Hello,

Our model shop wants a foldable quadcopter of its own, in the 220 mm class (measured between diagonal motors), for members who travel by bicycle and train. We expect to sell about 50 a year.

With the propellers off, it must fold into a pouch of 270 × 80 × 60 mm. Ready to fly, it may weigh 200 g at most. People will fold and open it by hand, without tools, some 200 times a year, and the arms must not shift in flight.

It has to take what we stock:
- 1306 motors, 3100 rpm/V, with four M2 threads on a 12 mm circle. Each gives about 2 N at 6 A and draws 9 A at peak.
- 127 mm two-blade propellers.
- 7.4 V, 800 mAh packs of 70 × 24 × 12 mm with XT30 plugs.
- A four-channel speed controller and a flight controller, both with 20 × 20 mm M2.5 holes.

Some customers later fit a flight board with 30.5 × 30.5 mm M3 holes. The flight controller needs protection from knocks and grass, but its micro USB socket must be reachable without opening anything. The receiver has two aerials.

It flies outdoors on dry days up to 30 °C: hovering, climbs at half thrust, and full throttle for up to five seconds. It should stand on its own feet and survive a level landing at ten times its weight. A broken arm must be replaceable with hand tools and a soldering iron.

The airframe, without motors, propellers, electronics and pack, should cost us no more than €15 in material, bought hardware and its share of first-year tooling.

The builder is a small model workshop with a lathe, a laser cutter, resin and filament printers, a bench mill and a sheet router. Moulders, spring makers, carbon-sheet cutters and fastener stockists are within reach.

Regards

# The design

**What the pouch and the propellers demand**

A 220 mm diagonal puts neighbouring motors about 156 mm apart, which leaves room for 127 mm propellers. A rigid frame of that size is some 180 mm square, and the pouch is 80 mm wide. So the booms must swing, and the body between them must stay narrow.

Four load cases matter:
- Full thrust: 2 N up at each motor.
- Motor reaction: at 3.1 mN·m per ampere, 9 A gives 0.028 N·m.
- Landing: 0.2 kg × 9.81 × 10 / 4, about 5 N on each foot.
- The hand that folds a boom, which turns out to load it hardest sideways.

**Which way the booms fold**

Booms that fold downward turn on horizontal hinges. Thrust then presses each boom on its stop with 2 N × 80 mm = 160 N·mm. With a vertical hinge the thrust runs parallel to the axis, and only the 28 N·mm of motor reaction tries to turn the boom. I take vertical hinges.

Folding inward along the body fails. The hinges on one side are 54 mm apart and the booms are 80 mm long, so they would cross and need two levels. Folding toward the ends keeps all four at one height.

The hinges stand at x ±27, y ±19, and an open boom lies 50° from the long axis. This gives a motor diagonal of 224.5 mm and 29.8 mm between neighbouring propeller tips. Folded length is 2 × (27 + 80 + 11.2) = 236.4 mm.

**Holding a boom open without a tool**

A removable pin would get lost in the grass. Friction alone leaves the boom's angle undefined after a knock. Instead, each boom's root drops into a recess in the lower frame, 0.3 mm deep and 13.6 mm wide for a 13.5 mm root. The recess has ramped edges of about 37°, and an abutment beside it backs the root.

Two M3 screws pass through upper frame, root, lower frame and leg. One is the pivot. The other, 12 mm out, travels in curved slots whose ends stop the folded boom parallel to the body.

To fold, the root must part the frames by 0.3 mm. Plain nylon screws with a 16.8 mm grip would stretch by 1.8% each time, roughly 45 MPa, and would soon lose their clamp. So a compression spring sits between the leg and each nut. At 15 N/mm and 1.4 mm of compression it gives 21 N open and 25 N folded, only 5 MPa in the screw.

The clamp also resists thrust. About the root's heel the springs hold 21 × 4.4 + 21 × 16.4 = 437 N·mm, against 2 × 84.4 = 169 N·mm: 2.6 times full thrust. This works only if the clamp reaches the roots, so the walls stop 0.3 mm short of the upper frame.

**What €15 and 50 a year allow**

Even one €1,000 mould adds €20 a frame in the first year, so moulding is out. Cut carbon sheet is stiff, but flat plates would need added spacers, stops and lead guides. Filament printing builds these into six designs without tooling, and the remaining hardware is mostly standard nylon screws and nuts, with eight small springs.

PLA serves for frames, legs, adapter and cover. The booms are ASA because the motors can warm them to nearly 70 °C, which is all that PETG bears. Each piece is shaped to print without supports:
- The lower frame lies floor down, with walls and bosses rising from it.
- The upper frame's sliding face lies on the bed.
- The legs lie on their flanks, so the beads follow the knee.
- The adapter lies flat.
- The booms lie cup up, so the beads run along the tube.
- The cover stands on its rim, in 0.1 mm layers for its shallow slopes.

**A boom that carries motor, leads and folding hand**

The boom is an elliptical tube, 9.6 mm wide and 8.7 mm high with a flat underside, ending in a cup. The cup's 20 mm bore leaves 1.15 mm round the 17.7 mm bell. Three 4 mm vents in its floor let the propeller's air through the windings.

I estimate that it takes up to 16 N at the motor to unseat a boom, then about 4 N to swing it. Just beyond the neck, 16 N × 59.5 mm on about 70 mm³ is 14 MPa. With the change of section I allow 23 MPa, against 35 for printed PETG; in ASA the neck is to be tested. For this the bore narrows from 7.2 × 6.2 to 5.6 × 5.4 mm at the neck. It still passes three 1.2 mm phase leads, which then run beside the screws.

**Thrust and current**

Four motors give 8 N against a weight of 1.8 N. Each takes 6 A at full throttle and 9 A at peak from a 12 A channel. The pack gives 28 A and full throttle takes 24 A. All four speeding up together would ask for 36 A for about a tenth of a second, which is above the ratings of the pack and of its 30 A plug. So the speed controller's ramp-up is slowed until each motor stays within 7 A: 4 × 7 = 28 A.

**Pack below, boards above**

The pack hangs lengthwise under the floor on two non-slip pads, held by a rubber ring on two pegs. It sits 3.8 mm above the ground, and the ring 2.9 mm. The legs swing with their booms and pass the pack with 2.4 mm to spare. Hinges 2 mm further in would leave 0.4 mm: a leg would rub on any pack that lies slightly off centre, and a worn lithium cell can burn.

The speed controller stands between the frames. The upper frame's bosses carry the 30.5 mm pattern, and an adapter brings it down to 20 mm for the stocked flight controller. The receiver lies beneath the adapter.

The USB socket's mouth is 1.55 mm behind the cover's skirt, so a plug seats fully. Signal wires leave through notches in the cover's rim. Two holes in the end wall spread the aerials by 30°. The battery leads leave by an open notch at the other end, where a cable tie takes the pull of unplugging.

**Building and repairing it**

1. Screw the speed controller to the lower frame and solder on the battery leads.
2. Add the booms with their motors and solder the phase leads, leaving a loose bow for folding.
3. Lower the upper frame, then fit legs, screws, springs and nuts. The springs are set by length, with about 1 mm of screw showing.
4. Fit receiver, adapter with flight controller, cover, propellers and pack.

To change a boom, take off the pack and the cover, unplug the leads, lift off the adapter to free the aerials, undo the eight boom screws, lift the upper frame and unsolder three leads.

**Check against the brief**

- 220 mm class: met, 224.5 mm.
- Pouch of 270 × 80 × 60 mm: met, 236.4 × 74 × 50.1 mm with propellers off and the frames parted by the folded booms.
- 200 g: not shown yet. I estimate 180 g, but with little to spare if every piece is printed solid (about 195 g); to be weighed before release.
- Stocked motors, propellers, pack and boards: met for fit, as long as the pack lies centred to 2.4 mm. The slowed ramp-up keeps the four motors within the pack's 28 A; current and response are to be tested.
- 30.5 mm board: the holes are met. USB access is missed with this cover: the board would lie in the adapter's place, and a 2.5 mm high socket on it would sit below the window's sill, 3.1 mm above the rim. Such a board needs another cover, with its window open down to the rim. Where the socket sits along the edge, and whether the board's parts clear the cover's posts, has to be worked out from the boards that customers fit.
- USB reachable: met, 1.55 mm behind the skirt, where a plug's shell allows 5.4 - 3.5 = 1.9 mm.
- Controller protected: missed for grass, not shown for knocks. The 1.2 mm cover is to be tested with knocks, and grass can enter by the open ends under the adapter, which need a screen.
- Arms fixed in flight: met against thrust, 2.6 times. I estimate the recess holds at least 0.75 N·m sideways, or 9 N at the motor, against 0.028 N·m; to be tested.
- Folding by hand, 200 times a year: missed for the pouch, because the propellers' self-locking nuts need an 8 mm spanner each time and wear. A propeller fastening that works by hand must replace them. The booms are to be tested for force, ramp wear and fatigue of the neck, with a pack on.
- Heat: to be tested. I estimate the motor runs 30 K above the air at half thrust, so 60 °C on a 30 °C day. Five seconds of full throttle straight after such a climb would bring it close to 70 °C, which is all that PETG bears; the booms' ASA bears about 90 °C. Much longer runs would still soften the cup. The neck's strength in ASA is to be tested.
- Landing: the leg sees about 8 MPa at its outer screw hole (5 N × 16.7 mm on 11 mm³), against about 50 MPa for PLA. The whole frame is to be drop-tested.
- Boom replacement: met, though it opens the whole body.
- €15: not costed; filament, hardware and springs are to be priced for 50 frames before release. Printing without tooling, PLA and standard hardware serve it.

Weak spots still open:
- A boom snaps home by itself only if friction stays below about 0.2. This is to be measured, and the ramps made steeper if it is higher.
- 0.1 mm of creep costs a spring 1.5 N, so the instructions must have the nuts reset by length.
- One boom folded alone twists its corner of the thin plates, whose stress has to be worked out.
- The booms ring at about 90 Hz, which the rotors pass before lift-off.
- There is no fuse, because a blown one would stop all four rotors in the air. But a short could set the pack alight, so the buyer must be asked to decide.
- PLA will warp in a hot car. Will a warning do for the buyer, or must the frames be ASA too?

The model that follows doesn't have the cover for 30.5 mm boards, the screen under the adapter or the propeller fastening that works by hand.

design.py (build123d, millimetres) builds the pieces and their assembly, and ends with product, the parts list, where each made piece names the folder of its shop programs. Its other words: bodies: what moves as one, the first standing still; joins: how the copies of a body hold; joints: a tree, each at 0 in the pose drawn; holds_by: the pair that keeps a setting, or hand, or load; stops: copies that meet at the end of a range; followers: pushed along until they touch; springs: their two ends; cables: drawn only; order: each copy with the way it comes from, and how far; show: about six seconds of the product at work; in_place: wound, tied or threaded where it sits; yearly: how many are made in a year; spec: the ratings, loads, sizes and flows of such a product; drives: what moves each axis; balances: it walks, flies, swims or balances. Part 1 of 2:

FILE: design.py
from math import atan, cos, degrees, pi, radians, sin, tan

from build123d import *


UP = (Align.CENTER, Align.CENTER, Align.MIN)
DOWN = (Align.CENTER, Align.CENTER, Align.MAX)

# Threads and their clearance holes
M2, M2_5, M3, M5 = 2, 2.5, 3, 5
PITCH = {M2: 0.4, M2_5: 0.45, M3: 0.5, M5: 0.8}
M2_CLEAR, M2_5_CLEAR, M3_CLEAR, LEAD_IN = 2.4, 2.9, 3.3, 0.3

# Axes
HINGE_X, HINGE_Y = 27, 19  # the folding legs pass the pack with 2.4 to spare
BOOM_ANGLE = 50  # open, from the long axis; folded, a boom lies along that axis
BOOM_L = 80  # hinge to rotor
SLOT_R = 12  # hinge to slot screw
CORNERS = [(1, 1), (-1, 1), (-1, -1), (1, -1)]

# Both plates
LAYER = 0.15  # of the print: plates, recesses and pockets are whole numbers of layers
PLATE_T, PLATE_CHAMFER = 1.8, 1
ROOT_H = 9  # the booms' roots, on which the upper frame lies
LOBE_R = 18
WAIST_L, WAIST_W = 79, 63
SMALL_PATTERN, LARGE_PATTERN = 20, 30.5  # the standard 20 x 20 and 30.5 x 30.5 board patterns

# Lower frame
WALL_T = 1.4
STOP_T, STOP_START = 2.2, 6.8  # the abutment beside an open boom, and where along the boom it begins
RECESS_BACK, RECESS_PLAY = 4.6, 0.05  # a root that is printed too wide settles on the ramp, against its abutment
RECESS_DEEP, RECESS_RAMP = 0.3, 0.4  # 37 degrees: steep enough for a root to slide home
WALL_H = ROOT_H - RECESS_DEEP - 2 * LAYER  # two layers under the open roots, so that the screws clamp the roots and never the walls
END_T, HORN_Y = 2, 11.2
GATE_W, GATE_Z = 4.8, 7  # the notch for the battery leads in the wall at +x, and their height in it
HORN_RIB_X, HORN_RIB_W, HORN_RIB_H = 35.5, 1.6, 2
HOLDER_X, AERIAL_HOLE, AERIAL_Y, AERIAL_Z, AERIAL_SPLAY = 36, 2, 2.5, 5.6, 15
ESC_BOSS_D, ESC_BOSS_TOP, ESC_BOSS_H = 5.8, 5.2, 3
ESC_RIB_W, ESC_RIB_H = 1.5, 1
FLOOR_HOLE_D, FLOOR_HOLE_X = 12, 24
FLOOR_SLOT_L, FLOOR_SLOT_W, FLOOR_SLOT_Y = 17, 7, 20
PEG_D, PEG_L, PEG_CHAMFER, PEG_X, PEG_Y = 4.8, 9, 0.5, 20, 17.7

# Upper frame
TOP_BOSS_D, TOP_BOSS_H, TOP_RIB_T = 6, 3.8, 1.4
BEAD_X, BEAD_H = 16.2, 0.3
NUT_POCKET, NUT_POCKET_W = 1.2, 5.8  # for an ISO 4032 M3 nut
TOP_HOLE_D, TOP_HOLE_X = 12.5, 25
TOP_SLOT_L, TOP_SLOT_W, TOP_SLOT_YS = 19, 6, (7.75, 22)

# Boom
ROOT_BACK, ROOT_FRONT, ROOT_W, ROOT_CHAMFER = 4.4, 16, 13.5, 0.6
RECESS_HALF = ROOT_W / 2 + RECESS_PLAY
NECK_END, NECK_SWELL, COLLAR_L = 18.7, 0.2, 1.8
TUBE_W, TUBE_H, TUBE_Z = 9.6, 9, 4.2
BORE_W, BORE_H = 7.2, 6.2
THROAT_W, THROAT_H, THROAT_END = 5.6, 5.4, 34  # the bore narrows toward the neck, which bears the folding force
DUCT_W, DUCT_H, WEB_W = 11, 5.8, 5.2  # two wire ducts beside the screws
SCOOP_DEEP, SCOOP_H = 1.5, 7.4
ROOT_SINK = 4.4
CUP_D, CUP_BORE, CUP_H, CUP_FLOOR, CUP_CHAMFER, CUP_COVE = 22.4, 20, 12, 1.6, 0.5, 1.5
FLARE_L, FLARE = 4.2, 0.8
GUSSET_D, GUSSET_L = 1.6, 3
SHAFT_HOLE, VENT_D = 5, 4  # under the motor's shaft, and between the arms of its base

# Leg
LEG_T, LEG_TIP_T, LEG_W, LEG_TIP_W, LEG_CHAMFER = 4, 2.6, 9.2, 7.4, 0.6
LEG_KNEE, LEG_BEND_R, LEG_SLOPE, LEG_REACH, LEG_DROP = 14.5, 10, 55, 28.7, 16.7
SPRING_SEAT_D, SPRING_SEAT = 5.4, 0.5  # in its underside
LEG_TAPER = degrees(atan((LEG_W - LEG_TIP_W) / 2 / (LEG_REACH + LEG_TIP_T)))

# Adapter plate and roof cover
DECK_W, DECK_R, ADAPTER_T = 36.5, 3, 1.6
FC_BOSS_D, FC_BOSS_TOP, FC_BOSS_H = 7, 6, 3.2
OPENING_W, OPENING_LOBE_D, OPENING_LOBE_AT = 20.6, 7, 10.8
SKIRT_H, ROOF_H, RIDGE_L, ROOF_R, ROOF_T = 3.8, 16.2, 18, 4, 1.2
SEAT_D, SEAT_Z, SEAT_WALL = 6.3, 3, 1
FC_BOSS_PLAY = 0.35  # between the adapter's bosses and the posts inside the cover's corners
USB_X, USB_W, USB_SILL, USB_H, USB_R = 3, 9, 3.1, 4.8, 1
USB_BACK, USB_WALL, USB_MOUTH_W, USB_MOUTH_H = 14.7, 0.9, 8.2, 3.7
NOTCH_D = 4

# Motor: 1306 outrunner with four M2 holes on a 12 mm circle
MOTOR_PCD, MOTOR_BASE_D, MOTOR_BASE_T, MOTOR_ARM_W, MOTOR_HUB_D = 12, 16.4, 2.6, 3.8, 7.4
MOTOR_TUBE_D, MOTOR_TUBE_H = 6, 10.8
BEARING_D, BEARING_W, BEARING_ZS, SHAFT_D = 5, 2.5, (1.2, 8.3), 2
CLIP_D, CLIP_T, CLIP_GROOVE = 3.6, 0.4, 1.5
STATOR_D, STATOR_H, STATOR_Z, TEETH = 13, 6, 4.6, 9
YOKE_D, TOOTH_W, SHOE_T, SLOT_OPEN, COIL_W, COIL_END = 7.2, 1, 0.5, 0.8, 2.5, 1
TAIL_R, TAIL_Z = 6.2, 1.8
MAGNETS, AIR_GAP, MAGNET_T = 12, 0.25, 1.3
BELL_D, BELL_Z, BELL_TOP, BELL_LID_T = 17.7, 3.6, 13.4, 1.2
PROP_SEAT_D, PROP_SEAT_Z, STUD_L = 9, 14.5, 13

# Propeller 5 x 3
PROP_PITCH, PROP_HUB_D, PROP_HUB_H, PROP_STEEPEST = 76.2, 11, 6, 25
BLADE = [(3.5, 6.5, 2.6), (9, 8.5, 2), (16, 12, 1.5), (25, 14, 1.3), (35, 13.5, 1.1), (45, 12, 1), (54, 9.5, 0.8), (60, 7, 0.7), (63.5, 3.5, 0.5)]  # radius, chord, thickness

# Electronics
ESC_W, ESC_T, FC_W, FC_T, BOARD_R = 27, 1.2, 26, 1, 3
PAD_H, PHASE_PAD_XS, PHASE_PAD_Y, POWER_PAD_X, POWER_PAD_Y = 0.6, (6.4, 4.3, 2.2), 12, 11.5, 3.7
SH_PITCH, SH_DEEP, SH_H, SH_GRIP, SH_IN = 1, 4.25, 2.9, 2, 3  # JST-SH plugs and sockets
ESC_PINS, RX_PINS = 6, 3
FC_MOUTH = 6  # of both sockets, which stand back to back on the flight controller
MICRO_USB = (7.5, 5.5, 2.5)  # micro USB type B socket
USB_FRONT, USB_OVERHANG = 16.7, 0.7  # its mouth lies 1.55 behind the skirt: a plug's 5.4 shell goes the full 3.5 in, and its body stays outside
RX_L, RX_W, RX_T, RX_X, RX_AERIAL_Y = 16, 11, 0.8, 1, 3.8
TAPE_W, TAPE_T = 9, 0.8
CAP_D, CAP_L, CAP_X, CAP_LEG_D, CAP_LEG_PITCH = 5, 11, 14.5, 0.6, 2
PACK_L, PACK_W, PACK_H, PACK_R = 70, 24, 12, 2
CUSHION_L, CUSHION_T, CUSHION_SQUEEZE, CUSHION_X = 10, 1, 0.1, 12
BAND_W, BAND_T, BAND_FREE = 5, 1, 92  # flat ring, and its length all round before it is stretched
BAND_X, BAND_BITE, BAND_LEAN = 6, 0.1, 32
XT30_W, XT30_H, XT30_PITCH, XT30_L, XT30_GRIP, XT30_NOSE, XT30_PIN, XT30_X = 10.2, 5.2, 5, 9.5, 7, 5, 2, 46
TIE_W, TIE_T, TIE_HEAD_L, TIE_HEAD_W, TIE_HEAD_H = 2.5, 1, 5, 4.7, 3.6  # cable tie 2.5 x 100
PLUG_TIGHT = 0.04
XH_L, XH_W, XH_T, XH_PITCH, XH_X, XH_Z = 7.5, 8, 4, 2.5, -14, -7  # JST-XH balance plug
BALANCE_Z, BALANCE_PITCH = -7.5, 1.1
PHASE_D, POWER_D, SIGNAL_D, BALANCE_D, COAX_D, AERIAL_L = 1.2, 2.2, 0.7, 1, 1.1, 26
NOTCH_PITCH, SIGNAL_DIP = 0.75, 11.5  # of the signal wires in the cover's notches, and where they begin to bend down to them
PHASE_PITCH, PHASE_BOW, BOW_START = 1.35, 5.2, (16.5, 16.5)

# Fasteners: boom and propeller nuts lock themselves, the other threads get a drop of locking varnish
PAN_HEAD = {M2: (4, 1.6), M2_5: (5, 2.1), M3: (5.6, 2.4)}  # ISO 7045
BOOM_SCREW_L, COVER_SCREW_L, BOARD_SCREW_L, MOTOR_SCREW_L = 25, 12, 8, 4
FLANGE_D, FLANGE_T = 5, 0.4  # of the motor screws: 10 MPa on the cup's floor at 150 N
FLAT_HEAD_D, FLAT_SUNK = 4.7, 0.3  # ISO 7046 M2.5
WASHER_BORE, WASHER_D, WASHER_T = 3.2, 7, 0.5
NUTS = {M2_5: (5, 2), M3: (5.5, 2.4), M5: (8, 4.7)}  # ISO 4032: across flats, height
LOCK_NUT_H = {M3: 4, M5: 6.2}  # ISO 10511, with its collar
# A spring between the leg and each boom nut keeps the clamp, and gives way by the recess's depth
SPRING_WIRE, SPRING_D, SPRING_COILS, SPRING_FREE, SPRING_FITTED = 0.7, 5, 2, 5, 3.6  # 15 N/mm; solid at 2.8

# Levels above the floor
Z_LOWER = LEG_DROP
Z_PACK = Z_LOWER - CUSHION_T + CUSHION_SQUEEZE
Z_BOOM = Z_LOWER + PLATE_T - RECESS_DEEP
Z_ESC = Z_LOWER + PLATE_T + ESC_BOSS_H
Z_PADS = Z_ESC + ESC_T + PAD_H
Z_UPPER = Z_BOOM + ROOT_H
Z_DECK = Z_UPPER + PLATE_T
Z_ADAPTER = Z_DECK + TOP_BOSS_H
Z_COVER = Z_ADAPTER + ADAPTER_T
Z_FC = Z_COVER + FC_BOSS_H
Z_MOTOR = Z_BOOM + CUP_FLOOR
Z_SPRING = Z_LOWER - LEG_T + SPRING_SEAT - SPRING_FITTED
Z_GATE = Z_LOWER + GATE_Z

FIRST_BOOM = Location((HINGE_X, HINGE_Y), BOOM_ANGLE)


def square(pitch):
    """The four places of a square hole pattern."""
    return [(sx * pitch / 2, sy * pitch / 2) for sx, sy in CORNERS]


def across(x, z=TUBE_Z):
    """The plane across a boom at x, with its origin at height z."""
    return Plane((x, 0, z), x_dir=(0, 1, 0), z_dir=(1, 0, 0))


def four_corners(sketch):
    """A sketch of the first corner, mirrored into the other three."""
    with BuildSketch() as corners:
        add(sketch)
        mirror(about=Plane.YZ)
        mirror(about=Plane.XZ)
    return corners.sketch


def plate_outline():
    with BuildSketch() as outline:
        Rectangle(WAIST_L, WAIST_W)
        with GridLocations(2 * HINGE_X, 2 * HINGE_Y, 2, 2):
            Circle(LOBE_R)
    return outline.sketch


def hinge_holes():
    """Pivot holes and curved slots. A slot's inner end meets its screw when the boom is folded."""
    play = degrees((M3_CLEAR - M3) / 2 / SLOT_R)
    with BuildSketch() as holes:
        with BuildLine(mode=Mode.PRIVATE):
            arc = CenterArc((HINGE_X, HINGE_Y), SLOT_R, play, BOOM_ANGLE - play)
        SlotArc(arc, M3_CLEAR)
        with Locations(FIRST_BOOM):
            Circle(M3_CLEAR / 2)
    return four_corners(holes.sketch)


def side_walls():
    """The two long walls, each ending in hollow abutments for the open booms."""
    with BuildSketch() as rim:
        with Locations(FIRST_BOOM):
            Circle(LOBE_R)
            Circle(LOBE_R - WALL_T, mode=Mode.SUBTRACT)
        with Locations((0, WAIST_W / 2 - WALL_T)):
            Rectangle(WAIST_L, LOBE_R, align=Align.MIN, mode=Mode.INTERSECT)
            Rectangle(HINGE_X, WALL_T, align=Align.MIN)
        with Locations(FIRST_BOOM * Pos(0, RECESS_HALF)):
            Rectangle(WAIST_L, WAIST_L, align=(Align.CENTER, Align.MAX), mode=Mode.SUBTRACT)
        with Locations(FIRST_BOOM * Pos(STOP_START, RECESS_HALF)):
            Rectangle(LOBE_R, STOP_T, align=Align.MIN)
        add(plate_outline(), mode=Mode.INTERSECT)
    return four_corners(rim.sketch)


def end_walls():
    """The horned walls between the folded booms. The one at -x is thicker and holds the aerials."""
    with BuildSketch() as walls:
        for side, inner in ((1, WAIST_L / 2 - END_T), (-1, HOLDER_X)):
            with Locations((side * (inner + LOBE_R / 2), 0)):
                Rectangle(LOBE_R, 2 * HORN_Y)
        with GridLocations(2 * HINGE_X, 2 * HINGE_Y, 2, 2):
            Circle(LOBE_R - END_T, mode=Mode.SUBTRACT)
        add(plate_outline(), mode=Mode.INTERSECT)
    return walls.sketch


def make_recess():
    """The snap-in seat of an open boom's root, along x. All its edges are ramps: the root's front climbs one side, its heel the other and the back."""
    with BuildPart() as recess:
        for z, ramp in ((PLATE_T - RECESS_DEEP, 0), (PLATE_T, RECESS_RAMP)):
            with BuildSketch(Plane.XY.offset(z)):
                with Locations((-RECESS_BACK - ramp, 0)):
                    Rectangle(2 * LOBE_R, 2 * (RECESS_HALF + ramp), align=(Align.MIN, Align.CENTER))
        loft(ruled=True)
    return recess.part


def horn_ribs():
    with BuildSketch() as rib:
        with Locations((HORN_RIB_X, HORN_Y)):
            Rectangle(LOBE_R, HORN_RIB_W, align=(Align.MIN, Align.MAX))
        add(plate_outline(), mode=Mode.INTERSECT)
    return four_corners(rib.sketch)


def make_peg():
    """A band peg along x, lying in the plane of the floor's top and flat on the print bed."""
    with BuildPart() as peg:
        with BuildSketch(Plane.YZ):
            with Locations((0, PLATE_T)):
                Circle(PEG_D / 2)
            split(bisect_by=Plane.ZX)
        extrude(amount=PEG_L / 2, both=True)
        chamfer(peg.edges().filter_by(Axis.X, reverse=True), PEG_CHAMFER)
    return peg.part


def make_lower_frame():
    floor = Plane.XY.offset(PLATE_T)
    outline, walls, ends, ribs, holes = plate_outline(), side_walls(), end_walls(), horn_ribs(), hinge_holes()
    recess, peg = FIRST_BOOM * make_recess(), make_peg()
    with BuildPart() as frame:
        extrude(outline, amount=PLATE_T)
        chamfer(frame.edges().group_by(Axis.Z)[0], PLATE_CHAMFER)
        with PolarLocations(0, 2):
            add([recess, recess.mirror(Plane.XZ)], mode=Mode.SUBTRACT)
        extrude(floor.offset(-RECESS_DEEP) * walls, amount=WALL_H + RECESS_DEEP, dir=(0, 0, 1))
        extrude(floor * ends, amount=WALL_H, dir=(0, 0, 1))
        extrude(floor * ribs, amount=HORN_RIB_H, dir=(0, 0, 1))
        extrude(holes, amount=PLATE_T, dir=(0, 0, 1), mode=Mode.SUBTRACT)
        # Openings for air and the battery band, with a peg over each outer one
        with BuildSketch():
            with GridLocations(2 * FLOOR_HOLE_X, 0, 2, 1):
                Circle(FLOOR_HOLE_D / 2)
            with GridLocations(0, FLOOR_SLOT_Y, 1, 3):
                SlotOverall(FLOOR_SLOT_L, FLOOR_SLOT_W)
        extrude(amount=PLATE_T, mode=Mode.SUBTRACT)
        with PolarLocations(PEG_X, 2):
            add(peg)
        with PolarLocations(PEG_Y, 2, 90):
            add(peg)
        # Speed controller bosses, joined by ribs
        with BuildSketch(floor):
            Rectangle(SMALL_PATTERN + ESC_RIB_W, SMALL_PATTERN + ESC_RIB_W)
            Rectangle(SMALL_PATTERN - ESC_RIB_W, SMALL_PATTERN - ESC_RIB_W, mode=Mode.SUBTRACT)
        extrude(amount=ESC_RIB_H)
        with Locations(floor), Locations(*square(SMALL_PATTERN)):
            Cone(ESC_BOSS_D / 2, ESC_BOSS_TOP / 2, ESC_BOSS_H, align=UP)
        with Locations(Rot(X=180)), Locations(*square(SMALL_PATTERN)):  # screw heads lie sunk above the battery
            CounterSinkHole(M2_5_CLEAR / 2, FLAT_HEAD_D / 2 + FLAT_SUNK, counter_sink_angle=90)
        # Aerial holes
        for side in (1, -1):
            with Locations(Location((-HOLDER_X, side * AERIAL_Y, AERIAL_Z), -side * AERIAL_SPLAY)):
                Cylinder(AERIAL_HOLE / 2, 5 * END_T, rotation=(0, 90, 0), mode=Mode.SUBTRACT)
        # The battery leads are laid into this notch from above
        with BuildSketch(across(WAIST_L / 2, GATE_Z - GATE_W / 4)):
            RectangleRounded(GATE_W, WALL_H, GATE_W / 4, align=(Align.CENTER, Align.MIN))
        extrude(amount=-END_T, mode=Mode.SUBTRACT)
    return frame.part


def make_upper_frame():
    top = Plane.XY.offset(PLATE_T)
    outline, holes, bridge = plate_outline(), hinge_holes(), M3_CLEAR + 0.1
    with BuildPart() as frame:
        extrude(outline, amount=PLATE_T)
        chamfer(frame.edges().group_by(Axis.Z)[-1], PLATE_CHAMFER)
        extrude(holes, amount=PLATE_T, dir=(0, 0, 1), mode=Mode.SUBTRACT)
        with BuildSketch():
            with GridLocations(2 * TOP_HOLE_X, 0, 2, 1):
                Circle(TOP_HOLE_D / 2)
            with Locations(*[(0, side * y) for y in TOP_SLOT_YS for side in (1, -1)]):
                SlotOverall(TOP_SLOT_L, TOP_SLOT_W)
        extrude(amount=PLATE_T, mode=Mode.SUBTRACT)
        # Bosses, joined in pairs by two ribs; the receiver lies between them
        with BuildSketch(top):
            with Locations(*square(LARGE_PATTERN)):
                Circle(TOP_BOSS_D / 2)
            with GridLocations(0, LARGE_PATTERN + TOP_BOSS_D - TOP_RIB_T, 1, 2):
                Rectangle(LARGE_PATTERN, TOP_RIB_T)
        extrude(amount=TOP_BOSS_H)
        with BuildSketch(top):
            with GridLocations(2 * BEAD_X, 0, 2, 1):
                Rectangle(TOP_RIB_T, LARGE_PATTERN)
        extrude(amount=BEAD_H)
        with Locations(*square(LARGE_PATTERN)):
            Hole(M3_CLEAR / 2)
        with BuildSketch():  # pockets that keep the cover's nuts from turning
            with Locations(*square(LARGE_PATTERN)):
                RegularPolygon(NUT_POCKET_W / 2, 6, major_radius=False, rotation=30)
        extrude(amount=NUT_POCKET, mode=Mode.SUBTRACT)
        chamfer([e for e in frame.edges(Select.LAST) if abs(e.center().Z) < 0.01], LEAD_IN)
        with Locations(*[(x, y, NUT_POCKET) for x, y in square(LARGE_PATTERN)]):  # two steps of straight bridges close each pocket
            Box(NUT_POCKET_W, bridge, LAYER, align=UP, mode=Mode.SUBTRACT)
            Box(bridge, bridge, 2 * LAYER, align=UP, mode=Mode.SUBTRACT)
    return frame.part


def make_wire_way():
    """The room for the motor leads: the tube's bore, which parts into two ducts beside the screws."""
    with BuildPart() as way:
        with BuildSketch(across(ROOT_FRONT - 0.5)):
            RectangleRounded(DUCT_W, DUCT_H, 1.5)
        with BuildSketch(across(NECK_END)):
            Ellipse(THROAT_W / 2, THROAT_H / 2)
        loft()
        for x, width, height in ((NECK_END, THROAT_W, THROAT_H), (THROAT_END, BORE_W, BORE_H), (BOOM_L - MOTOR_PCD / 2, BORE_W, BORE_H)):
            with BuildSketch(across(x)):
                Ellipse(width / 2, height / 2)
        loft(ruled=True)
        with BuildSketch(across(-ROOT_BACK)):
            RectangleRounded(DUCT_W, DUCT_H, 1.5)
        extrude(amount=ROOT_BACK + ROOT_FRONT - 0.5)
        with BuildSketch():
            with Locations((SLOT_R / 2, 0)):
                SlotCenterToCenter(SLOT_R, WEB_W)
        extrude(amount=ROOT_H, mode=Mode.SUBTRACT)
    return way.part


def make_boom():
    """The hinge is at the origin, the motor on +x."""
    cup_wall = BOOM_L - CUP_D / 2
    scoop_r = (SCOOP_H**2 / 4 + SCOOP_DEEP**2) / (2 * SCOOP_DEEP)
    way = make_wire_way()
    with BuildPart() as boom:
        # Root block and its chamfered neck
        with BuildSketch(across(ROOT_FRONT, ROOT_H)) as root:
            Rectangle(ROOT_W, ROOT_H + FLARE, align=(Align.CENTER, Align.MAX))
            chamfer(root.vertices().group_by(Axis.Y)[-1], ROOT_CHAMFER)
        with BuildSketch(across(NECK_END)):
            Ellipse(TUBE_W / 2 + NECK_SWELL, TUBE_H / 2 + NECK_SWELL)
        loft()
        extrude(root.sketch, amount=ROOT_BACK + ROOT_FRONT, dir=(-1, 0, 0))
        # Elliptical tube, flared at both ends
        for x, swell in ((NECK_END, NECK_SWELL), (NECK_END + COLLAR_L, 0), (cup_wall - FLARE_L / 3, 0), (cup_wall + 2 * FLARE_L / 3, FLARE)):
            with BuildSketch(across(x)):
                Ellipse(TUBE_W / 2 + swell, TUBE_H / 2 + swell)
        loft(ruled=True)
        # Motor cup and its gusset
        with Locations((BOOM_L, 0, CUP_H)):
            Cylinder(CUP_D / 2, CUP_H + 2 * FLARE, align=DOWN)
        split(bisect_by=Plane.XY)  # flat on the print bed
        chamfer(boom.edges().group_by(Axis.Z)[-1], CUP_CHAMFER)
        with BuildSketch(Plane.XZ):
            with Locations((cup_wall + 0.5, CUP_H - CUP_CHAMFER)):
                Polygon((0, 0), (-0.5, 0), (-GUSSET_L - 1.5, -GUSSET_L - 0.5), (0, -GUSSET_L - 0.5), align=None)
        gusset = extrude(amount=GUSSET_D / 2, both=True, mode=Mode.PRIVATE)
        add(gusset.fillet(GUSSET_D / 2 - 0.1, gusset.edges().sort_by(SortBy.LENGTH)[-2:]))
        with BuildSketch(Plane.XZ.shift_origin((BOOM_L, 0, CUP_FLOOR))) as pocket:
            Rectangle(CUP_BORE / 2, CUP_H, align=Align.MIN)
            chamfer(pocket.vertices().group_by(Axis.Y)[0].sort_by(Axis.X)[-1], CUP_COVE)
        revolve(axis=Axis((BOOM_L, 0, 0), (0, 0, 1)), mode=Mode.SUBTRACT)
        with Locations((BOOM_L, 0)):
            Hole(SHAFT_HOLE / 2)
            with PolarLocations(MOTOR_PCD / 2, 4, 45):
                Hole(M2_CLEAR / 2)
            with PolarLocations(MOTOR_PCD / 2, 3, -90, 270):
                Hole(VENT_D / 2)
        # Way of the leads, scooped out where they leave the root
        add(way, mode=Mode.SUBTRACT)
        with Locations((SCOOP_DEEP - ROOT_BACK - scoop_r, 0, ROOT_H / 2)):
            Cylinder(scoop_r, 2 * ROOT_W, rotation=(90, 0, 0), mode=Mode.SUBTRACT)
        with Locations((0, 0, ROOT_H), (SLOT_R, 0, ROOT_H)):
            CounterSinkHole(M3_CLEAR / 2, ROOT_SINK / 2, counter_sink_angle=90)
    return boom.part


def make_leg():
    """Its top lies on z = 0, the hinge at the origin, the foot toward +x; it is turned by its taper, so that the -y flank lies on the print bed."""
    slope, tip_r = radians(LEG_SLOPE), LEG_TIP_T / 2
    foot = Vector(LEG_REACH, tip_r - LEG_DROP)
    normal = Vector(sin(slope), cos(slope))
    with BuildPart() as leg:
        with BuildSketch(Plane.XZ):
            with BuildLine():
                back = Line((-LEG_W, 0), (LEG_KNEE, 0))
                knee = JernArc(back @ 1, (1, 0), LEG_BEND_R, -LEG_SLOPE)
                sole = ThreePointArc(foot + normal * tip_r, foot + Vector(cos(slope), -sin(slope)) * tip_r, foot - normal * tip_r)
                Line(knee @ 1, sole @ 0)
                under = Polyline(back @ 0, (-LEG_W, -LEG_T), (LEG_KNEE + 0.8, -LEG_T))
                hollow = JernArc(under @ 1, (1, 0), LEG_BEND_R - LEG_T, -LEG_SLOPE + 4)
                Line(hollow @ 1, sole @ 1)
            make_face()
        extrude(amount=LEG_W, both=True)
        with BuildSketch():
            with BuildLine():
                sides = Polyline((0, LEG_W / 2), (LEG_REACH + LEG_TIP_T, LEG_TIP_W / 2), (LEG_REACH + LEG_TIP_T, -LEG_TIP_W / 2), (0, -LEG_W / 2))
                ThreePointArc(sides @ 1, (-LEG_W / 2, 0), sides @ 0)
            make_face()
        extrude(amount=2 * LEG_DROP, both=True, mode=Mode.INTERSECT)
        flanks = leg.faces().sort_by(Axis.Y)
        heel = leg.faces().sort_by(Axis.X)[0]
        chamfer([e for f in (flanks[0], flanks[-1], heel) for e in f.edges() if not (abs(e.center().X) < 0.01 and e.geom_type == GeomType.LINE)], LEG_CHAMFER)
        with Locations(Pos(0, 0, -LEG_T) * Rot(X=180)), Locations((0, 0), (SLOT_R, 0)):
            CounterBoreHole(M3_CLEAR / 2, SPRING_SEAT_D / 2, SPRING_SEAT)
    with BuildPart() as lying:
        add(leg.part, rotation=(0, 0, -LEG_TAPER))
    return lying.part


def make_adapter_plate():
    with BuildPart() as adapter:
        with BuildSketch():
            RectangleRounded(DECK_W, DECK_W, DECK_R)
            Rectangle(OPENING_W, OPENING_W, mode=Mode.SUBTRACT)
            with PolarLocations(OPENING_LOBE_AT, 4):
                Circle(OPENING_LOBE_D / 2, mode=Mode.SUBTRACT)
            with Locations(*square(LARGE_PATTERN)):
                Circle(M3_CLEAR / 2, mode=Mode.SUBTRACT)
        extrude(amount=ADAPTER_T)
        with Locations(*square(SMALL_PATTERN)):
            Cone(FC_BOSS_D / 2, FC_BOSS_TOP / 2, ADAPTER_T + FC_BOSS_H, align=UP)
            Hole(M2_5_CLEAR / 2)
    return adapter.part


def make_roof(inset):
    """The hipped roof on its skirt, with every face moved in by inset."""
    half, rise = DECK_W / 2, ROOF_H - SKIRT_H
    with BuildPart() as roof:
        for plane, run, mode in ((Plane.XZ, half, Mode.ADD), (Plane.YZ, half - RIDGE_L / 2, Mode.INTERSECT)):
            pitch = atan(rise / run)
            peak = SKIRT_H + half * tan(pitch) - inset / cos(pitch)
            with BuildSketch(plane):
                Polygon((-peak / tan(pitch), 0), (peak / tan(pitch), 0), (0, peak), align=None)
            extrude(amount=DECK_W, both=True, mode=mode)
        fillet([e for e in roof.edges() if e.center().Z > 1], ROOF_R - inset)
        with BuildSketch():
            RectangleRounded(DECK_W - 2 * inset, DECK_W - 2 * inset, DECK_R - inset)
        extrude(amount=ROOF_H, mode=Mode.INTERSECT)
    return roof.part


def make_roof_cover():
    outside, inside = make_roof(0), make_roof(ROOF_T)
    with BuildPart() as room:
        add(inside)
        with Locations(*square(LARGE_PATTERN)):
            Cylinder(SEAT_D / 2 + SEAT_WALL, ROOF_H, align=UP, mode=Mode.SUBTRACT)
        with Locations((0, 0, -ADAPTER_T)), Locations(*square(SMALL_PATTERN)):  # the posts are relieved round the adapter's bosses
            Cone(FC_BOSS_D / 2 + FC_BOSS_PLAY, FC_BOSS_TOP / 2 + FC_BOSS_PLAY, ADAPTER_T + FC_BOSS_H, align=UP)
        with Locations((USB_X, USB_WALL - USB_BACK)):
            Box(USB_W + 2 * ROOF_T, DECK_W, ROOF_H, align=(Align.CENTER, Align.MAX, Align.MIN), mode=Mode.SUBTRACT)
    with BuildPart() as cover:
        add(outside)
        add(room.part, mode=Mode.SUBTRACT)
        with Locations(*[(x, y, ROOF_H) for x, y in square(LARGE_PATTERN)]):
            CounterBoreHole(M3_CLEAR / 2, SEAT_D / 2, ROOF_H - SEAT_Z)
        # USB window in its recess
        with BuildSketch(Plane.XZ.offset(USB_BACK)):
            with Locations((USB_X, USB_SILL + USB_H / 2)):
                RectangleRounded(USB_W, USB_H, USB_R)
        extrude(amount=DECK_W, mode=Mode.SUBTRACT)
        with BuildSketch(Plane.XZ):
            with Locations((USB_X, FC_BOSS_H + FC_T + MICRO_USB[2] / 2)):
                RectangleRounded(USB_MOUTH_W, USB_MOUTH_H, USB_R)
        extrude(amount=DECK_W, mode=Mode.SUBTRACT)
        # Behind the skirt the sill is open to the rim, so that the cover comes down over the USB socket
        with Locations((USB_X, ROOF_T - DECK_W / 2)):
            Box(USB_MOUTH_W, DECK_W / 2, FC_BOSS_H + FC_T + USB_R, align=(Align.CENTER, Align.MIN, Align.MIN), mode=Mode.SUBTRACT)
        # A wire notch in the middle of each side of the rim
        Cylinder(NOTCH_D / 2, 2 * DECK_W, rotation=(90, 0, 0), mode=Mode.SUBTRACT)
        Cylinder(NOTCH_D / 2, 2 * DECK_W, rotation=(0, 90, 0), mode=Mode.SUBTRACT)
    return cover.part


def make_motor_base():
    """The motor's pieces share one origin, the middle of its mounting face. Its leads leave toward -x."""
    with BuildPart() as base:
        with BuildSketch():
            with PolarLocations(0, 2, 45, 180):
                SlotOverall(MOTOR_BASE_D, MOTOR_ARM_W)
            Circle(MOTOR_HUB_D / 2)
            with PolarLocations(MOTOR_PCD / 2, 4, 45):
                Circle(M2 / 2, mode=Mode.SUBTRACT)
        extrude(amount=MOTOR_BASE_T)
        Cylinder(MOTOR_TUBE_D / 2, MOTOR_TUBE_H, align=UP)
        Hole(BEARING_D / 2 - 0.5)
        Cylinder(BEARING_D / 2, BEARING_ZS[0] + BEARING_W, align=UP, mode=Mode.SUBTRACT)
        with Locations((0, 0, BEARING_ZS[1])):
            Cylinder(BEARING_D / 2, BEARING_W, align=UP, mode=Mode.SUBTRACT)
    return base.part


def make_motor_bearing():
    with BuildPart() as bearing:
        Cylinder(BEARING_D / 2, BEARING_W, align=UP)
        Hole(SHAFT_D / 2)
        with BuildSketch(Plane.XY, Plane.XY.offset(BEARING_W)):  # the shields lie below the rings
            Circle(BEARING_D / 2 - 0.4)
            Circle(SHAFT_D / 2 + 0.4, mode=Mode.SUBTRACT)
        extrude(amount=0.1, both=True, mode=Mode.SUBTRACT)
    return bearing.part


def make_motor_stator():
    with BuildPart() as stator:
        with BuildSketch(Plane.XY.offset(STATOR_Z)):
            Circle(STATOR_D / 2)
            Circle(STATOR_D / 2 - SHOE_T, mode=Mode.SUBTRACT)
            with PolarLocations(STATOR_D / 2, TEETH, 180 / TEETH):
                Rectangle(4 * SHOE_T, SLOT_OPEN, mode=Mode.SUBTRACT)
            with PolarLocations(0, TEETH):
                Rectangle((STATOR_D - SHOE_T) / 2, TOOTH_W, align=(Align.MIN, Align.CENTER))
            Circle(YOKE_D / 2)
            Circle(MOTOR_TUBE_D / 2, mode=Mode.SUBTRACT)
        extrude(amount=STATOR_H)
    return stator.part


def make_motor_windings():
    inner, outer, under = YOKE_D / 2 + 0.1, STATOR_D / 2 - SHOE_T - 0.2, STATOR_Z - COIL_END
    with BuildPart() as coil:
        with BuildSketch(across(inner, STATOR_Z + STATOR_H / 2)):
            RectangleRounded(COIL_W, STATOR_H + 2 * COIL_END, COIL_END)
            Rectangle(TOOTH_W, STATOR_H, mode=Mode.SUBTRACT)
        extrude(amount=outer - inner)
    with BuildPart() as windings:
        with PolarLocations(0, TEETH):
            add(coil.part)
        with BuildSketch(Plane.XY.offset(under)):  # the wires that link the coils
            Circle(outer - 0.2)
            Circle(inner + 0.2, mode=Mode.SUBTRACT)
        extrude(amount=COIL_END / 2, both=True)
        with Locations((-TAIL_R, 0, under - 0.2)):  # the three tails, where the leads begin
            Box(PHASE_D, 3.4 * PHASE_D, under - TAIL_Z + PHASE_D / 2, align=(Align.MIN, Align.CENTER, Align.MAX))
    return windings.part


def make_motor_magnets():
    inner = STATOR_D / 2 + AIR_GAP
    with BuildPart() as magnets:
        with BuildSketch(Plane.XY.offset(STATOR_Z - COIL_END / 2)):
            Circle(inner + MAGNET_T)
            Circle(inner, mode=Mode.SUBTRACT)
            with PolarLocations(inner, MAGNETS):
                Rectangle(1.7 * MAGNET_T, SLOT_OPEN, mode=Mode.SUBTRACT)
        extrude(amount=STATOR_H + COIL_END)
    return magnets.part


def make_motor_bell():
    """Bell, shaft and propeller stud."""
    with BuildPart() as bell:
        with Locations((0, 0, BELL_TOP)):
            Cylinder(BELL_D / 2, BELL_TOP - BELL_Z, align=DOWN)
        chamfer(bell.edges().group_by(Axis.Z)[-1], BELL_LID_T / 2)
        Cylinder(STATOR_D / 2 + AIR_GAP + MAGNET_T, BELL_TOP - BELL_LID_T, align=UP, mode=Mode.SUBTRACT)
        with BuildSketch():
            with PolarLocations((PROP_SEAT_D + BELL_D) / 4 - 0.4, 6):
                SlotOverall(4.6, 2.4, rotation=90)
        extrude(amount=BELL_TOP, mode=Mode.SUBTRACT)
        with Locations((0, 0, BELL_TOP)):
            Cylinder(PROP_SEAT_D / 2, PROP_SEAT_Z - BELL_TOP, align=UP)
            Cylinder(SHAFT_D / 2 + 0.4, BELL_TOP - MOTOR_TUBE_H, align=DOWN)
            Cylinder(SHAFT_D / 2, BELL_TOP - CLIP_T, align=DOWN)
        with Locations((0, 0, PROP_SEAT_Z)):
            Cylinder(M5 / 2, STUD_L, align=UP)
        chamfer(bell.edges().group_by(Axis.Z)[-1], 0.5)
        with BuildSketch(Plane.XY.offset(BEARING_ZS[0])):
            Circle(SHAFT_D)
            Circle(CLIP_GROOVE / 2, mode=Mode.SUBTRACT)
        extrude(amount=-CLIP_T, mode=Mode.SUBTRACT)
    return bell.part


def make_motor_clip():
    with BuildPart() as clip:
        with BuildSketch(Plane.XY.offset(BEARING_ZS[0])):
            Circle(CLIP_D / 2)
            Circle(CLIP_GROOVE / 2, mode=Mode.SUBTRACT)
            Rectangle(CLIP_D, 0.8 * CLIP_GROOVE, align=(Align.MIN, Align.CENTER), mode=Mode.SUBTRACT)
        extrude(amount=-CLIP_T)
    return clip.part


def make_propeller(hand=1):
    """Two cambered blades of constant pitch along x. Hand 1 lifts when it turns anticlockwise, seen from above."""
    with BuildPart() as blade:
        for radius, chord, thick in BLADE:
            angle = min(degrees(atan(PROP_PITCH / (2 * pi * radius))), PROP_STEEPEST)
            upper = [(0.5, 0), (0.38, 0.55), (0.1, 0.85), (-0.2, 0.65), (-0.5, 0.1)]
            lower = [(0.5, 0), (0.38, -0.2), (0.1, -0.15), (-0.2, -0.1), (-0.5, -0.15)]
            with BuildSketch(across(radius, PROP_HUB_H / 2) * Rot(Z=hand * angle)):
                with BuildLine():
                    back, face = (Spline([(hand * u * chord, v * thick) for u, v in side]) for side in (upper, lower))
                    Line(back @ 1, face @ 1)
                make_face()
        loft()
    with BuildPart() as propeller:
        Cylinder(PROP_HUB_D / 2, PROP_HUB_H, align=UP)
        with PolarLocations(0, 2):
            add(blade.part)
        Hole(M5 / 2 + 0.025)
    return propeller.part


def board_outline(width):
    with BuildSketch() as outline:
        RectangleRounded(width, width, BOARD_R)
        with Locations(*square(SMALL_PATTERN)):
            Circle(M2_5_CLEAR / 2, mode=Mode.SUBTRACT)
    return outline.sketch


def make_speed_controller():
    outline = board_outline(ESC_W)
    with BuildPart() as esc:
        extrude(outline, amount=ESC_T)
        with GridLocations(3.6, 4.4, 4, 3):  # twelve half bridges
            Box(3, 3, 0.9, align=DOWN)
        with Locations((0, 0, ESC_T)):
            with GridLocations(9, 8, 2, 2):  # a processor for each motor
                Box(3, 3, 0.8, align=UP)
            with GridLocations(0, 3.8, 1, 4):  # their gate drivers
                Box(3, 2.6, 0.8, align=UP)
            with Locations(*[(sx * x, sy * PHASE_PAD_Y) for x in PHASE_PAD_XS for sx, sy in CORNERS]):
                Box(1.5, 2.6, PAD_H, align=UP)
            with Locations((POWER_PAD_X, 0)), GridLocations(0, POWER_PAD_Y + CAP_LEG_PITCH, 1, 2):
                Box(3.4, 4.4, PAD_H, align=UP)
    return esc.part


def make_flight_controller():
    """Its sockets are all on top, the one for USB on a tongue of the board."""
    outline = board_outline(FC_W)
    above = {"gyroscope": (0, 8, 4, 4, 0.9), "boot button": (-4, -9, 3, 2.5, 1.4), "lamp": (10, 4.5, 0.8, 1.6, 0.6)}
    below = {"processor": (0, 0, 7, 7, 0.9), "regulator": (-3, 9, 3, 1.8, 1.1), "choke": (1.5, 9, 3, 3, 1.5), "crystal": (-6.5, 0, 2.5, 3.2, 0.8)}
    with BuildPart() as fc:
        extrude(outline, amount=FC_T)
        with Locations((USB_X, 0)):
            Box(MICRO_USB[0], USB_FRONT - USB_OVERHANG, FC_T, align=(Align.CENTER, Align.MAX, Align.MIN))
        for parts, z, align in ((above, FC_T, UP), (below, 0, DOWN)):
            for x, y, length, width, height in parts.values():
                with Locations((x, y, z)):
                    Box(length, width, height, align=align)
    return fc.part


def make_usb_socket():
    """Its mouth lies on y = 0 and faces -y."""
    width, deep, high = MICRO_USB
    with BuildPart() as socket:
        with BuildSketch(Plane.XZ) as shell:
            Rectangle(width, high, align=(Align.CENTER, Align.MIN))
            chamfer(shell.vertices().group_by(Axis.Y)[0], 0.8)
        extrude(amount=-deep)
        with BuildSketch(Plane.XZ):
            offset(shell.sketch.moved(Plane.XZ.location.inverse()), -0.3, kind=Kind.INTERSECTION)
            with Locations((0, 0.6 * high)):
                Rectangle(5, 0.6, mode=Mode.SUBTRACT)
        extrude(amount=-3.5, mode=Mode.SUBTRACT)
    return socket.part


def sh_nose(pins, tight=0):
    """The keyed section of a JST-SH plug."""
    with BuildSketch(across(0, SH_H / 2)) as nose:
        Rectangle((pins + 0.6) * SH_PITCH + tight, SH_H - 1.2 + tight)
        with Locations((0, -0.6)):
            Rectangle((pins + 1.4) * SH_PITCH, 0.5)
    return nose.sketch


def make_sh_socket(pins=ESC_PINS):
    """It stands on z = 0; its mouth lies on x = 0 and faces -x."""
    nose = sh_nose(pins)
    with BuildPart() as socket:
        Box(SH_DEEP, (pins + 2) * SH_PITCH, SH_H, align=(Align.MIN, Align.CENTER, Align.MIN))
        extrude(nose, amount=SH_IN, dir=(1, 0, 0), mode=Mode.SUBTRACT)
    return socket.part


def make_sh_plug(pins=ESC_PINS):
    nose = sh_nose(pins, PLUG_TIGHT)
    with BuildPart() as plug:
        with Locations((0, 0, SH_H / 2)):
            Box(SH_GRIP, (pins + 2) * SH_PITCH, SH_H - 0.4, align=(Align.MAX, Align.CENTER, Align.CENTER))
        extrude(nose, amount=SH_IN, dir=(1, 0, 0))
    return plug.part


def make_receiver():
    with BuildPart() as receiver:
        Box(RX_L, RX_W, RX_T, align=UP)
        with Locations((0, 0, RX_T)):
            with GridLocations(0, 6.8, 1, 2):  # radio chip and processor
                Box(3.5, 3.5, 0.9, align=UP)
            with Locations((1 - RX_L / 2, 0)), GridLocations(0, 2 * RX_AERIAL_Y, 1, 2):  # aerial sockets
                Box(2, 2, 1.2, align=UP)
            with Locations((1 - RX_L / 2, 0)), GridLocations(0, SH_PITCH, 1, RX_PINS):  # pads of its lead
                Box(2, 0.7, 0.7, align=UP)
    return receiver.part


def make_tape():
    with BuildPart() as tape:
        Box(RX_L, TAPE_W, TAPE_T, align=UP)
    return tape.part


def make_capacitor():
    """Its axis is x; the legs point to -x."""
    with BuildPart() as capacitor:
        with BuildSketch(Plane.YZ):
            Circle(CAP_D / 2)
        extrude(amount=CAP_L)
        fillet(capacitor.edges().filter_by(GeomType.CIRCLE), 0.4)
        with BuildSketch(Plane.YZ):
            with GridLocations(CAP_LEG_PITCH, 0, 2, 1):
                Rectangle(CAP_LEG_D, CAP_LEG_D)
        extrude(amount=POWER_PAD_X - CAP_X - 1)
    return capacitor.part


def make_cable_tie():
    """Drawn tight round both battery leads, which run along x. Its head lies at -y."""
    r = POWER_D
    with BuildPart() as tie:
        with Locations((0, -r - TIE_HEAD_H / 2, -r - TIE_T / 2)):
            Box(TIE_HEAD_W, TIE_HEAD_H, TIE_HEAD_L)
            fillet(tie.edges().filter_by(Axis.Y), TIE_HEAD_L / 5)
            Box(TIE_W + 0.6, TIE_HEAD_H, 2 * TIE_T, mode=Mode.SUBTRACT)
            Box(TIE_W, TIE_HEAD_H, TIE_T)  # the tail, cut flush
        with BuildSketch(Plane.YZ):
            Circle(r + TIE_T)
            Rectangle(r + TIE_T, r + TIE_T, align=Align.MAX)
            Circle(r, mode=Mode.SUBTRACT)
            Rectangle(r, r, align=Align.MAX, mode=Mode.SUBTRACT)
        extrude(amount=TIE_W / 2, both=True)
    return tie.part


def make_battery():
    with BuildPart() as battery:
        Box(PACK_L, PACK_W, PACK_H, align=DOWN)
        fillet(battery.edges().filter_by(Axis.X), PACK_R)
        chamfer([e for face in battery.faces().filter_by(Axis.X) for e in face.edges()], PACK_R / 2)
    return battery.part


def make_battery_pad():
    """Non-slip rubber, which holds the pack lengthwise with 20 N, 45 times its weight, and covers the floor's screws."""
    with BuildPart() as pad:
        Box(CUSHION_L, PACK_W + 2, CUSHION_T, align=DOWN)
    return pad.part


def make_battery_band():
    """A flat rubber ring, hooked over both side pegs; each strand twists a quarter turn and lies flat under the pack.
    Stretched by 45%, it presses with 25 N. The floor's underside is z = 0."""
    off = BAND_T / 2 - BAND_BITE
    strand, belly = PEG_D / 2 + off, Z_PACK - Z_LOWER - PACK_H - off
    hook_y = FLOOR_SLOT_Y - FLOOR_SLOT_W / 2 + BAND_W / 2  # it pulls itself to the root of the peg
    with BuildPart() as band:
        with BuildLine(Plane.YZ.offset(BAND_X)) as under:
            flat = Line((0, belly), (PACK_W / 2 - PACK_R, belly))
            corner = JernArc(flat @ 1, flat % 1, PACK_R + off, 90 - BAND_LEAN)
        with BuildSketch(Plane.XZ):
            with Locations((BAND_X, belly)):
                Rectangle(BAND_W, BAND_T)
        sweep(path=Wire(under.edges()))
        with BuildLine(mode=Mode.PRIVATE):
            rise = Spline(corner @ 1, (strand, hook_y, 0), tangents=(corner % 1, (0, 0, 1)))
        for t in (0, 0.25, 0.5, 0.75, 1):
            wide = Vector(1, 0).rotate(Axis.Z, -90 * t)
            with BuildSketch(Plane(rise @ t, x_dir=wide - (rise % t) * wide.dot(rise % t), z_dir=rise % t)):
                Rectangle(BAND_W, BAND_T)
        loft()
        with BuildLine(Plane.XZ.offset(-hook_y)) as hook:
            Line((strand, 0), (strand, PLATE_T))
            CenterArc((0, PLATE_T), strand, 0, 90)
        with BuildSketch():
            with Locations((strand, hook_y)):
                Rectangle(BAND_T, BAND_W)
        sweep(path=Wire(hook.edges()))
        mirror(about=Plane.YZ)
        mirror(about=Plane.XZ)
    return band.part


def xt30_section(inset):
    """The polarised section of an XT30: round at one side, chamfered at the other."""
    with BuildSketch(across(0, XT30_H / 2)) as section:
        Rectangle(XT30_W - 2 * inset, XT30_H - 2 * inset)
        fillet(section.vertices().group_by(Axis.X)[0], XT30_H / 2 - inset - 0.2)
        chamfer(section.vertices().group_by(Axis.X)[-1], 0.6)
    return section.sketch


def make_power_plug():
    """The XT30 half with pins. Both halves meet on x = 0."""
    body, nose = xt30_section(0), xt30_section(0.6)
    with BuildPart() as plug:
        extrude(body, amount=XT30_L, dir=(-1, 0, 0))
        extrude(nose, amount=XT30_NOSE, dir=(-1, 0, 0), mode=Mode.SUBTRACT)
        with BuildSketch(across(-XT30_L, XT30_H / 2)):
            with GridLocations(XT30_PITCH, 0, 2, 1):
                Circle(XT30_PIN / 2)
        extrude(amount=XT30_L - 1)
    return plug.part


def make_power_socket():
    body, nose = xt30_section(0), xt30_section(0.6 - PLUG_TIGHT / 2)
    with BuildPart() as socket:
        extrude(body, amount=XT30_GRIP, dir=(1, 0, 0))
        extrude(nose, amount=XT30_NOSE, dir=(-1, 0, 0))
        with BuildSketch(across(0, XT30_H / 2)):
            with GridLocations(XT30_PITCH, 0, 2, 1):
                Circle(XT30_PIN / 2)
        extrude(amount=-XT30_NOSE, mode=Mode.SUBTRACT)
        with Locations((XT30_GRIP / 2, 0, XT30_H)), GridLocations(1.6, 0, 3, 1):  # finger grooves
            Box(0.7, XT30_PITCH, 0.6, mode=Mode.SUBTRACT)
    return socket.part


def make_balance_plug():
    """It lies against y = 0; the wires enter from +x."""
    with BuildPart() as plug:
        Box(XH_L, XH_T, XH_W, align=(Align.MAX, Align.MAX, Align.CENTER))
        with Locations((0, -XH_T, XH_W / 3), (0, -XH_T, -XH_W / 3)):  # keys
            Box(XH_L, 0.6, 0.8, align=(Align.MAX, Align.MAX, Align.CENTER))
        with Locations(*[(-XH_L, -XH_T / 2, k * XH_PITCH) for k in (-1, 0, 1)]):
            Box(XH_L, 1, 1, mode=Mode.SUBTRACT)
    return plug.part


def make_screw(d, length):
    """ISO 7045 pan head screw."""
    head_d, head_h = PAN_HEAD[d]
    with BuildPart() as screw:
        with BuildSketch(Plane.XZ):
            with BuildLine():
                side = Polyline((0.29 * head_d, head_h), (0, head_h), (0, -length), (0.38 * d, -length), (d / 2, 0.12 * d - length), (d / 2, 0), (head_d / 2, 0), (head_d / 2, 0.45 * head_h))
                RadiusArc(side @ 0, side @ 1, 0.7 * head_h)
            make_face()
        revolve(axis=Axis.Z)
        with BuildSketch(Plane.XZ, Plane.YZ):
            Polygon((-0.26 * head_d, head_h), (-0.08 * head_d, 0.35 * head_h), (0.08 * head_d, 0.35 * head_h), (0.26 * head_d, head_h), align=None)
        extrude(amount=0.1 * d, both=True, mode=Mode.SUBTRACT)
    return screw.part


def make_motor_screw():
    """Pan head screw with a flange."""
    with BuildPart() as screw:
        add(make_screw(M2, MOTOR_SCREW_L))
        Cylinder(FLANGE_D / 2, FLANGE_T, align=UP)
    return screw.part


def make_flat_screw():
    """ISO 7046 countersunk screw; its head's top is z = 0."""
    sink = (FLAT_HEAD_D - M2_5) / 2
    with BuildPart() as screw:
        Cone(M2_5 / 2, FLAT_HEAD_D / 2, sink, align=DOWN)
        Cylinder(M2_5 / 2, BOARD_SCREW_L, align=DOWN)
        chamfer(screw.edges().group_by(Axis.Z)[0], 0.12 * M2_5)
        with BuildSketch(Plane.XZ, Plane.YZ):
            Trapezoid(0.55 * FLAT_HEAD_D, sink, 50, align=(Align.CENTER, Align.MIN), rotation=180)
        extrude(amount=0.1 * M2_5, both=True, mode=Mode.SUBTRACT)
    return screw.part


def make_washer():
    with BuildPart() as washer:
        Cylinder(WASHER_D / 2, WASHER_T, align=UP)
        Hole(WASHER_BORE / 2)
    return washer.part


def make_spring():
    with BuildPart() as spring:
        Cylinder(SPRING_D / 2, SPRING_FITTED, align=UP)
        Hole(SPRING_D / 2 - SPRING_WIRE)
    return spring.part


def make_nut(d, locking=False):
    """Hexagon nut; a self-locking one has a nylon collar."""
    flats, hexagon = NUTS[d]
    with BuildPart() as nut:
        Cylinder(0.59 * flats, hexagon, align=UP)
        chamfer(nut.edges().filter_by(GeomType.CIRCLE), 0.1 * flats)
        with BuildSketch():
            RegularPolygon(flats / 2, 6, major_radius=False, rotation=30)
        extrude(amount=hexagon, mode=Mode.INTERSECT)
        if locking:
            Cylinder(0.47 * flats, LOCK_NUT_H[d], align=UP)
            fillet(nut.edges().group_by(Axis.Z)[-1], 0.07 * flats)
        Hole(d / 2)
    return nut.part

# Places of the copies
HINGES = [Location((sx * HINGE_X, sy * HINGE_Y), sy * (90 - sx * (90 - BOOM_ANGLE))) for sx, sy in CORNERS]
MOTORS = [hinge * Pos(BOOM_L, 0, Z_MOTOR) for hinge in HINGES]
BOOM_SCREWS = [hinge * Pos(x, 0) for hinge in HINGES for x in (0, SLOT_R)]
ESC_SOCKET = Pos(-ESC_W / 2, 0, Z_ESC + ESC_T)
FC_SOCKET = Pos(-FC_MOUTH, 0, Z_FC + FC_T)
RX_SOCKET = Rot(Z=180) * FC_SOCKET
XT30 = Pos(XT30_X + XT30_L, 0, Z_GATE - XT30_H / 2)
TIE_X = WAIST_L / 2 - END_T - TIE_HEAD_W / 2  # its head bears on the end wall, and takes any pull on the leads off their pads

if __name__ == "__main__":
    boom, leg, washer, nut, lock_nut = make_boom(), make_leg(), make_washer(), make_nut(M3), make_nut(M3, locking=True)
    base, bearing, stator, windings = make_motor_base(), make_motor_bearing(), make_motor_stator(), make_motor_windings()
    bell, magnets, clip = make_motor_bell(), make_motor_magnets(), make_motor_clip()
    left, right, prop_nut = make_propeller(1), make_propeller(-1), make_nut(M5, locking=True)
    boom_screw, cover_screw = make_screw(M3, BOOM_SCREW_L), make_screw(M3, COVER_SCREW_L)
    board_screw, motor_screw = make_screw(M2_5, BOARD_SCREW_L), make_motor_screw()
    flat_screw, board_nut, socket, plug = make_flat_screw(), make_nut(M2_5), make_sh_socket(), make_sh_plug()
    pad, spring = make_battery_pad(), make_spring()
    assembly = Compound(children=[
        Pos(0, 0, Z_LOWER) * make_lower_frame(),  # Lower frame-1
        Pos(0, 0, Z_UPPER) * make_upper_frame(),  # Upper frame-1
        Pos(0, 0, Z_ADAPTER) * make_adapter_plate(),  # Adapter plate-1
        Pos(0, 0, Z_COVER) * make_roof_cover(),  # Roof cover-1
        *[hinge * Pos(0, 0, Z_BOOM) * boom for hinge in HINGES],  # Boom
        *[hinge * Pos(0, 0, Z_LOWER) * Rot(Z=LEG_TAPER) * leg for hinge in HINGES],  # Leg
        *[place * Pos(0, 0, Z_DECK) * washer for place in BOOM_SCREWS],  # Boom washer
        *[place * Pos(0, 0, Z_DECK + WASHER_T) * boom_screw for place in BOOM_SCREWS],  # Boom screw
        *[place * Pos(0, 0, Z_SPRING) * spring for place in BOOM_SCREWS],  # Boom spring
        *[place * Pos(0, 0, Z_SPRING) * Rot(X=180) * lock_nut for place in BOOM_SCREWS],  # Boom nut
        *[motor * base for motor in MOTORS],  # Motor base
        *[motor * Pos(0, 0, z) * bearing for motor in MOTORS for z in BEARING_ZS],  # Motor bearing
        *[motor * stator for motor in MOTORS],  # Motor stator
        *[motor * windings for motor in MOTORS],  # Motor windings
        *[motor * bell for motor in MOTORS],  # Motor bell
        *[motor * magnets for motor in MOTORS],  # Motor magnets
        *[motor * clip for motor in MOTORS],  # Motor clip
        *[motor * Rot(Z=45 + 90 * k) * Pos(MOTOR_PCD / 2, 0, -CUP_FLOOR) * Rot(X=180) * motor_screw for motor in MOTORS for k in range(4)],  # Motor screw
        *[motor * Pos(0, 0, PROP_SEAT_Z) * left for motor in MOTORS[0::2]],  # Propeller CCW
        *[motor * Pos(0, 0, PROP_SEAT_Z) * right for motor in MOTORS[1::2]],  # Propeller CW
        *[motor * Pos(0, 0, PROP_SEAT_Z + PROP_HUB_H) * prop_nut for motor in MOTORS],  # Propeller nut
        Pos(0, 0, Z_ESC) * make_speed_controller(),  # Speed controller-1
        ESC_SOCKET * socket,  # Speed controller socket-1
        Pos(CAP_X, 0, Z_PADS + CAP_LEG_D / 2) * make_capacitor(),  # Capacitor-1
        Pos(0, 0, Z_FC) * make_flight_controller(),  # Flight controller-1
        Pos(USB_X, -USB_FRONT, Z_FC + FC_T) * make_usb_socket(),  # USB socket-1
        FC_SOCKET * socket,  # Flight controller socket-1
        RX_SOCKET * make_sh_socket(RX_PINS),  # Receiver socket-1
        *[place * plug for place in (ESC_SOCKET, FC_SOCKET)],  # Harness plug
        RX_SOCKET * make_sh_plug(RX_PINS),  # Receiver plug-1
        *[Pos(x, y, Z_LOWER + FLAT_SUNK) * Rot(X=180) * flat_screw for x, y in square(SMALL_PATTERN)],  # Floor screw
        *[Pos(x, y, Z_FC + FC_T) * board_screw for x, y in square(SMALL_PATTERN)],  # Board screw
        *[Pos(x, y, z) * board_nut for z in (Z_ESC + ESC_T, Z_ADAPTER - NUTS[M2_5][1]) for x, y in square(SMALL_PATTERN)],  # Board nut
        *[Pos(x, y, Z_UPPER + NUT_POCKET) * Rot(X=180) * nut for x, y in square(LARGE_PATTERN)],  # Cover nut
        *[Pos(x, y, Z_COVER + SEAT_Z) * cover_screw for x, y in square(LARGE_PATTERN)],  # Cover screw
        Pos(RX_X, 0, Z_DECK) * make_tape(),  # Receiver tape-1
        Pos(RX_X, 0, Z_DECK + TAPE_T) * make_receiver(),  # Receiver-1
        *[Pos(x, 0, Z_LOWER) * pad for x in (CUSHION_X, -CUSHION_X)],  # Battery pad
        Pos(0, 0, Z_PACK) * make_battery(),  # Battery-1
        Pos(XH_X, -PACK_W / 2, Z_PACK + XH_Z) * make_balance_plug(),  # Balance plug-1
        Pos(0, 0, Z_LOWER) * make_battery_band(),  # Battery band-1
        Pos(TIE_X, 0, Z_GATE) * make_cable_tie(),  # Cable tie-1
        XT30 * make_power_plug(),  # Power plug-1
        XT30 * make_power_socket(),  # Power socket-1
    ])


def copies(piece, count, group=1):
    """The names of the group-th set of count copies of a piece."""
    return [f"{piece}-{count * (group - 1) + k + 1}" for k in range(count)]


def propeller(n):
    return f"Propeller {'CCW' if n % 2 else 'CW'}-{(n + 1) // 2}"


def fixed_motor(n):
    return [f"Motor base-{n}", f"Motor stator-{n}", f"Motor windings-{n}", *copies("Motor bearing", 2, n)]


def turning_motor(n):
    return [f"Motor bell-{n}", f"Motor magnets-{n}", f"Motor clip-{n}"]


def folded(n):
    """The fold angle of boom n, about +z."""
    sx, sy = CORNERS[n - 1]
    return -sx * sy * BOOM_ANGLE


def cable(d, colour, stations):
    return {"d": d, "finish": f"{colour} plastic", "through": [[body, list(at), list(way)] for body, at, way in stations]}


def phase_lead(n, k):
    """Lead k of motor n: flat out of the cup, on edge past the screws, then in a loose bow to its pad."""
    sx, sy = CORNERS[n - 1]
    side, duct, pad_z = (k - 1) * PHASE_PITCH, -(DUCT_W + WEB_W) / 4, Z_PADS + PHASE_D / 2
    middle, twist = Z_BOOM + TUBE_Z, side * sin(radians(45))
    in_boom = [(BOOM_L - TAIL_R, side, Z_MOTOR + TAIL_Z, 0), (BOOM_L - CUP_D, side, middle, 0), (BOOM_L / 2 + 4, twist, middle + twist, 0), (30, 0, middle + side, 0),
               (NECK_END, duct / 3, middle + side, -0.4), (SLOT_R, duct, middle + side, 0), (SCOOP_DEEP - ROOT_BACK, duct, middle + side, 0)]
    stations = [(f"boom {n}", (FIRST_BOOM * Pos(x, y, z)).position, Vector(-1, slope).rotate(Axis.Z, BOOM_ANGLE)) for x, y, z, slope in in_boom]
    pad_x, bow = PHASE_PAD_XS[k], PHASE_BOW + k * PHASE_PITCH
    stations += [("hull", (BOW_START[0], BOW_START[1] + k * PHASE_PITCH / 2, middle + side + 0.7), (-1, 1 + 0.2 * k, 0.2)),
                 ("hull", (pad_x + bow, PHASE_PAD_Y + 1.5 + bow, pad_z + side / 2 + 0.3), (-1, 0, 0.1 - 0.1 * k)),
                 ("hull", (pad_x, PHASE_PAD_Y + 1.5, pad_z), (0, -1, 0)), ("hull", (pad_x, PHASE_PAD_Y - 0.5, pad_z), (0, -1, 0))]
    return cable(PHASE_D, "black", [(body, (sx * x, sy * y, z), (sx * u, sy * v, w)) for body, (x, y, z), (u, v, w) in stations])


def on(body, *stations):
    return [(body, at, way) for at, way in stations]


def half_turn(x, y, z0, z1, heading):
    """Three stations of a half circle from height z0 to z1, which it enters along heading (1 or -1 in x)."""
    return [((x, y, z0), (heading, 0, 0)), ((x + heading * abs(z1 - z0) / 2, y, (z0 + z1) / 2), (0, 0, 1 if z1 > z0 else -1)), ((x, y, z1), (-heading, 0, 0))]


def s_bend(start, end):
    """Three stations of two equal arcs from start to end, both of which are passed along x."""
    start, end = Vector(start), Vector(end)
    step = end - start
    way = Vector(step.X, 0, 0).normalized()
    return [(start, way), (start + step / 2, 2 * step.dot(way) * step / step.length**2 - way), (end, way)]
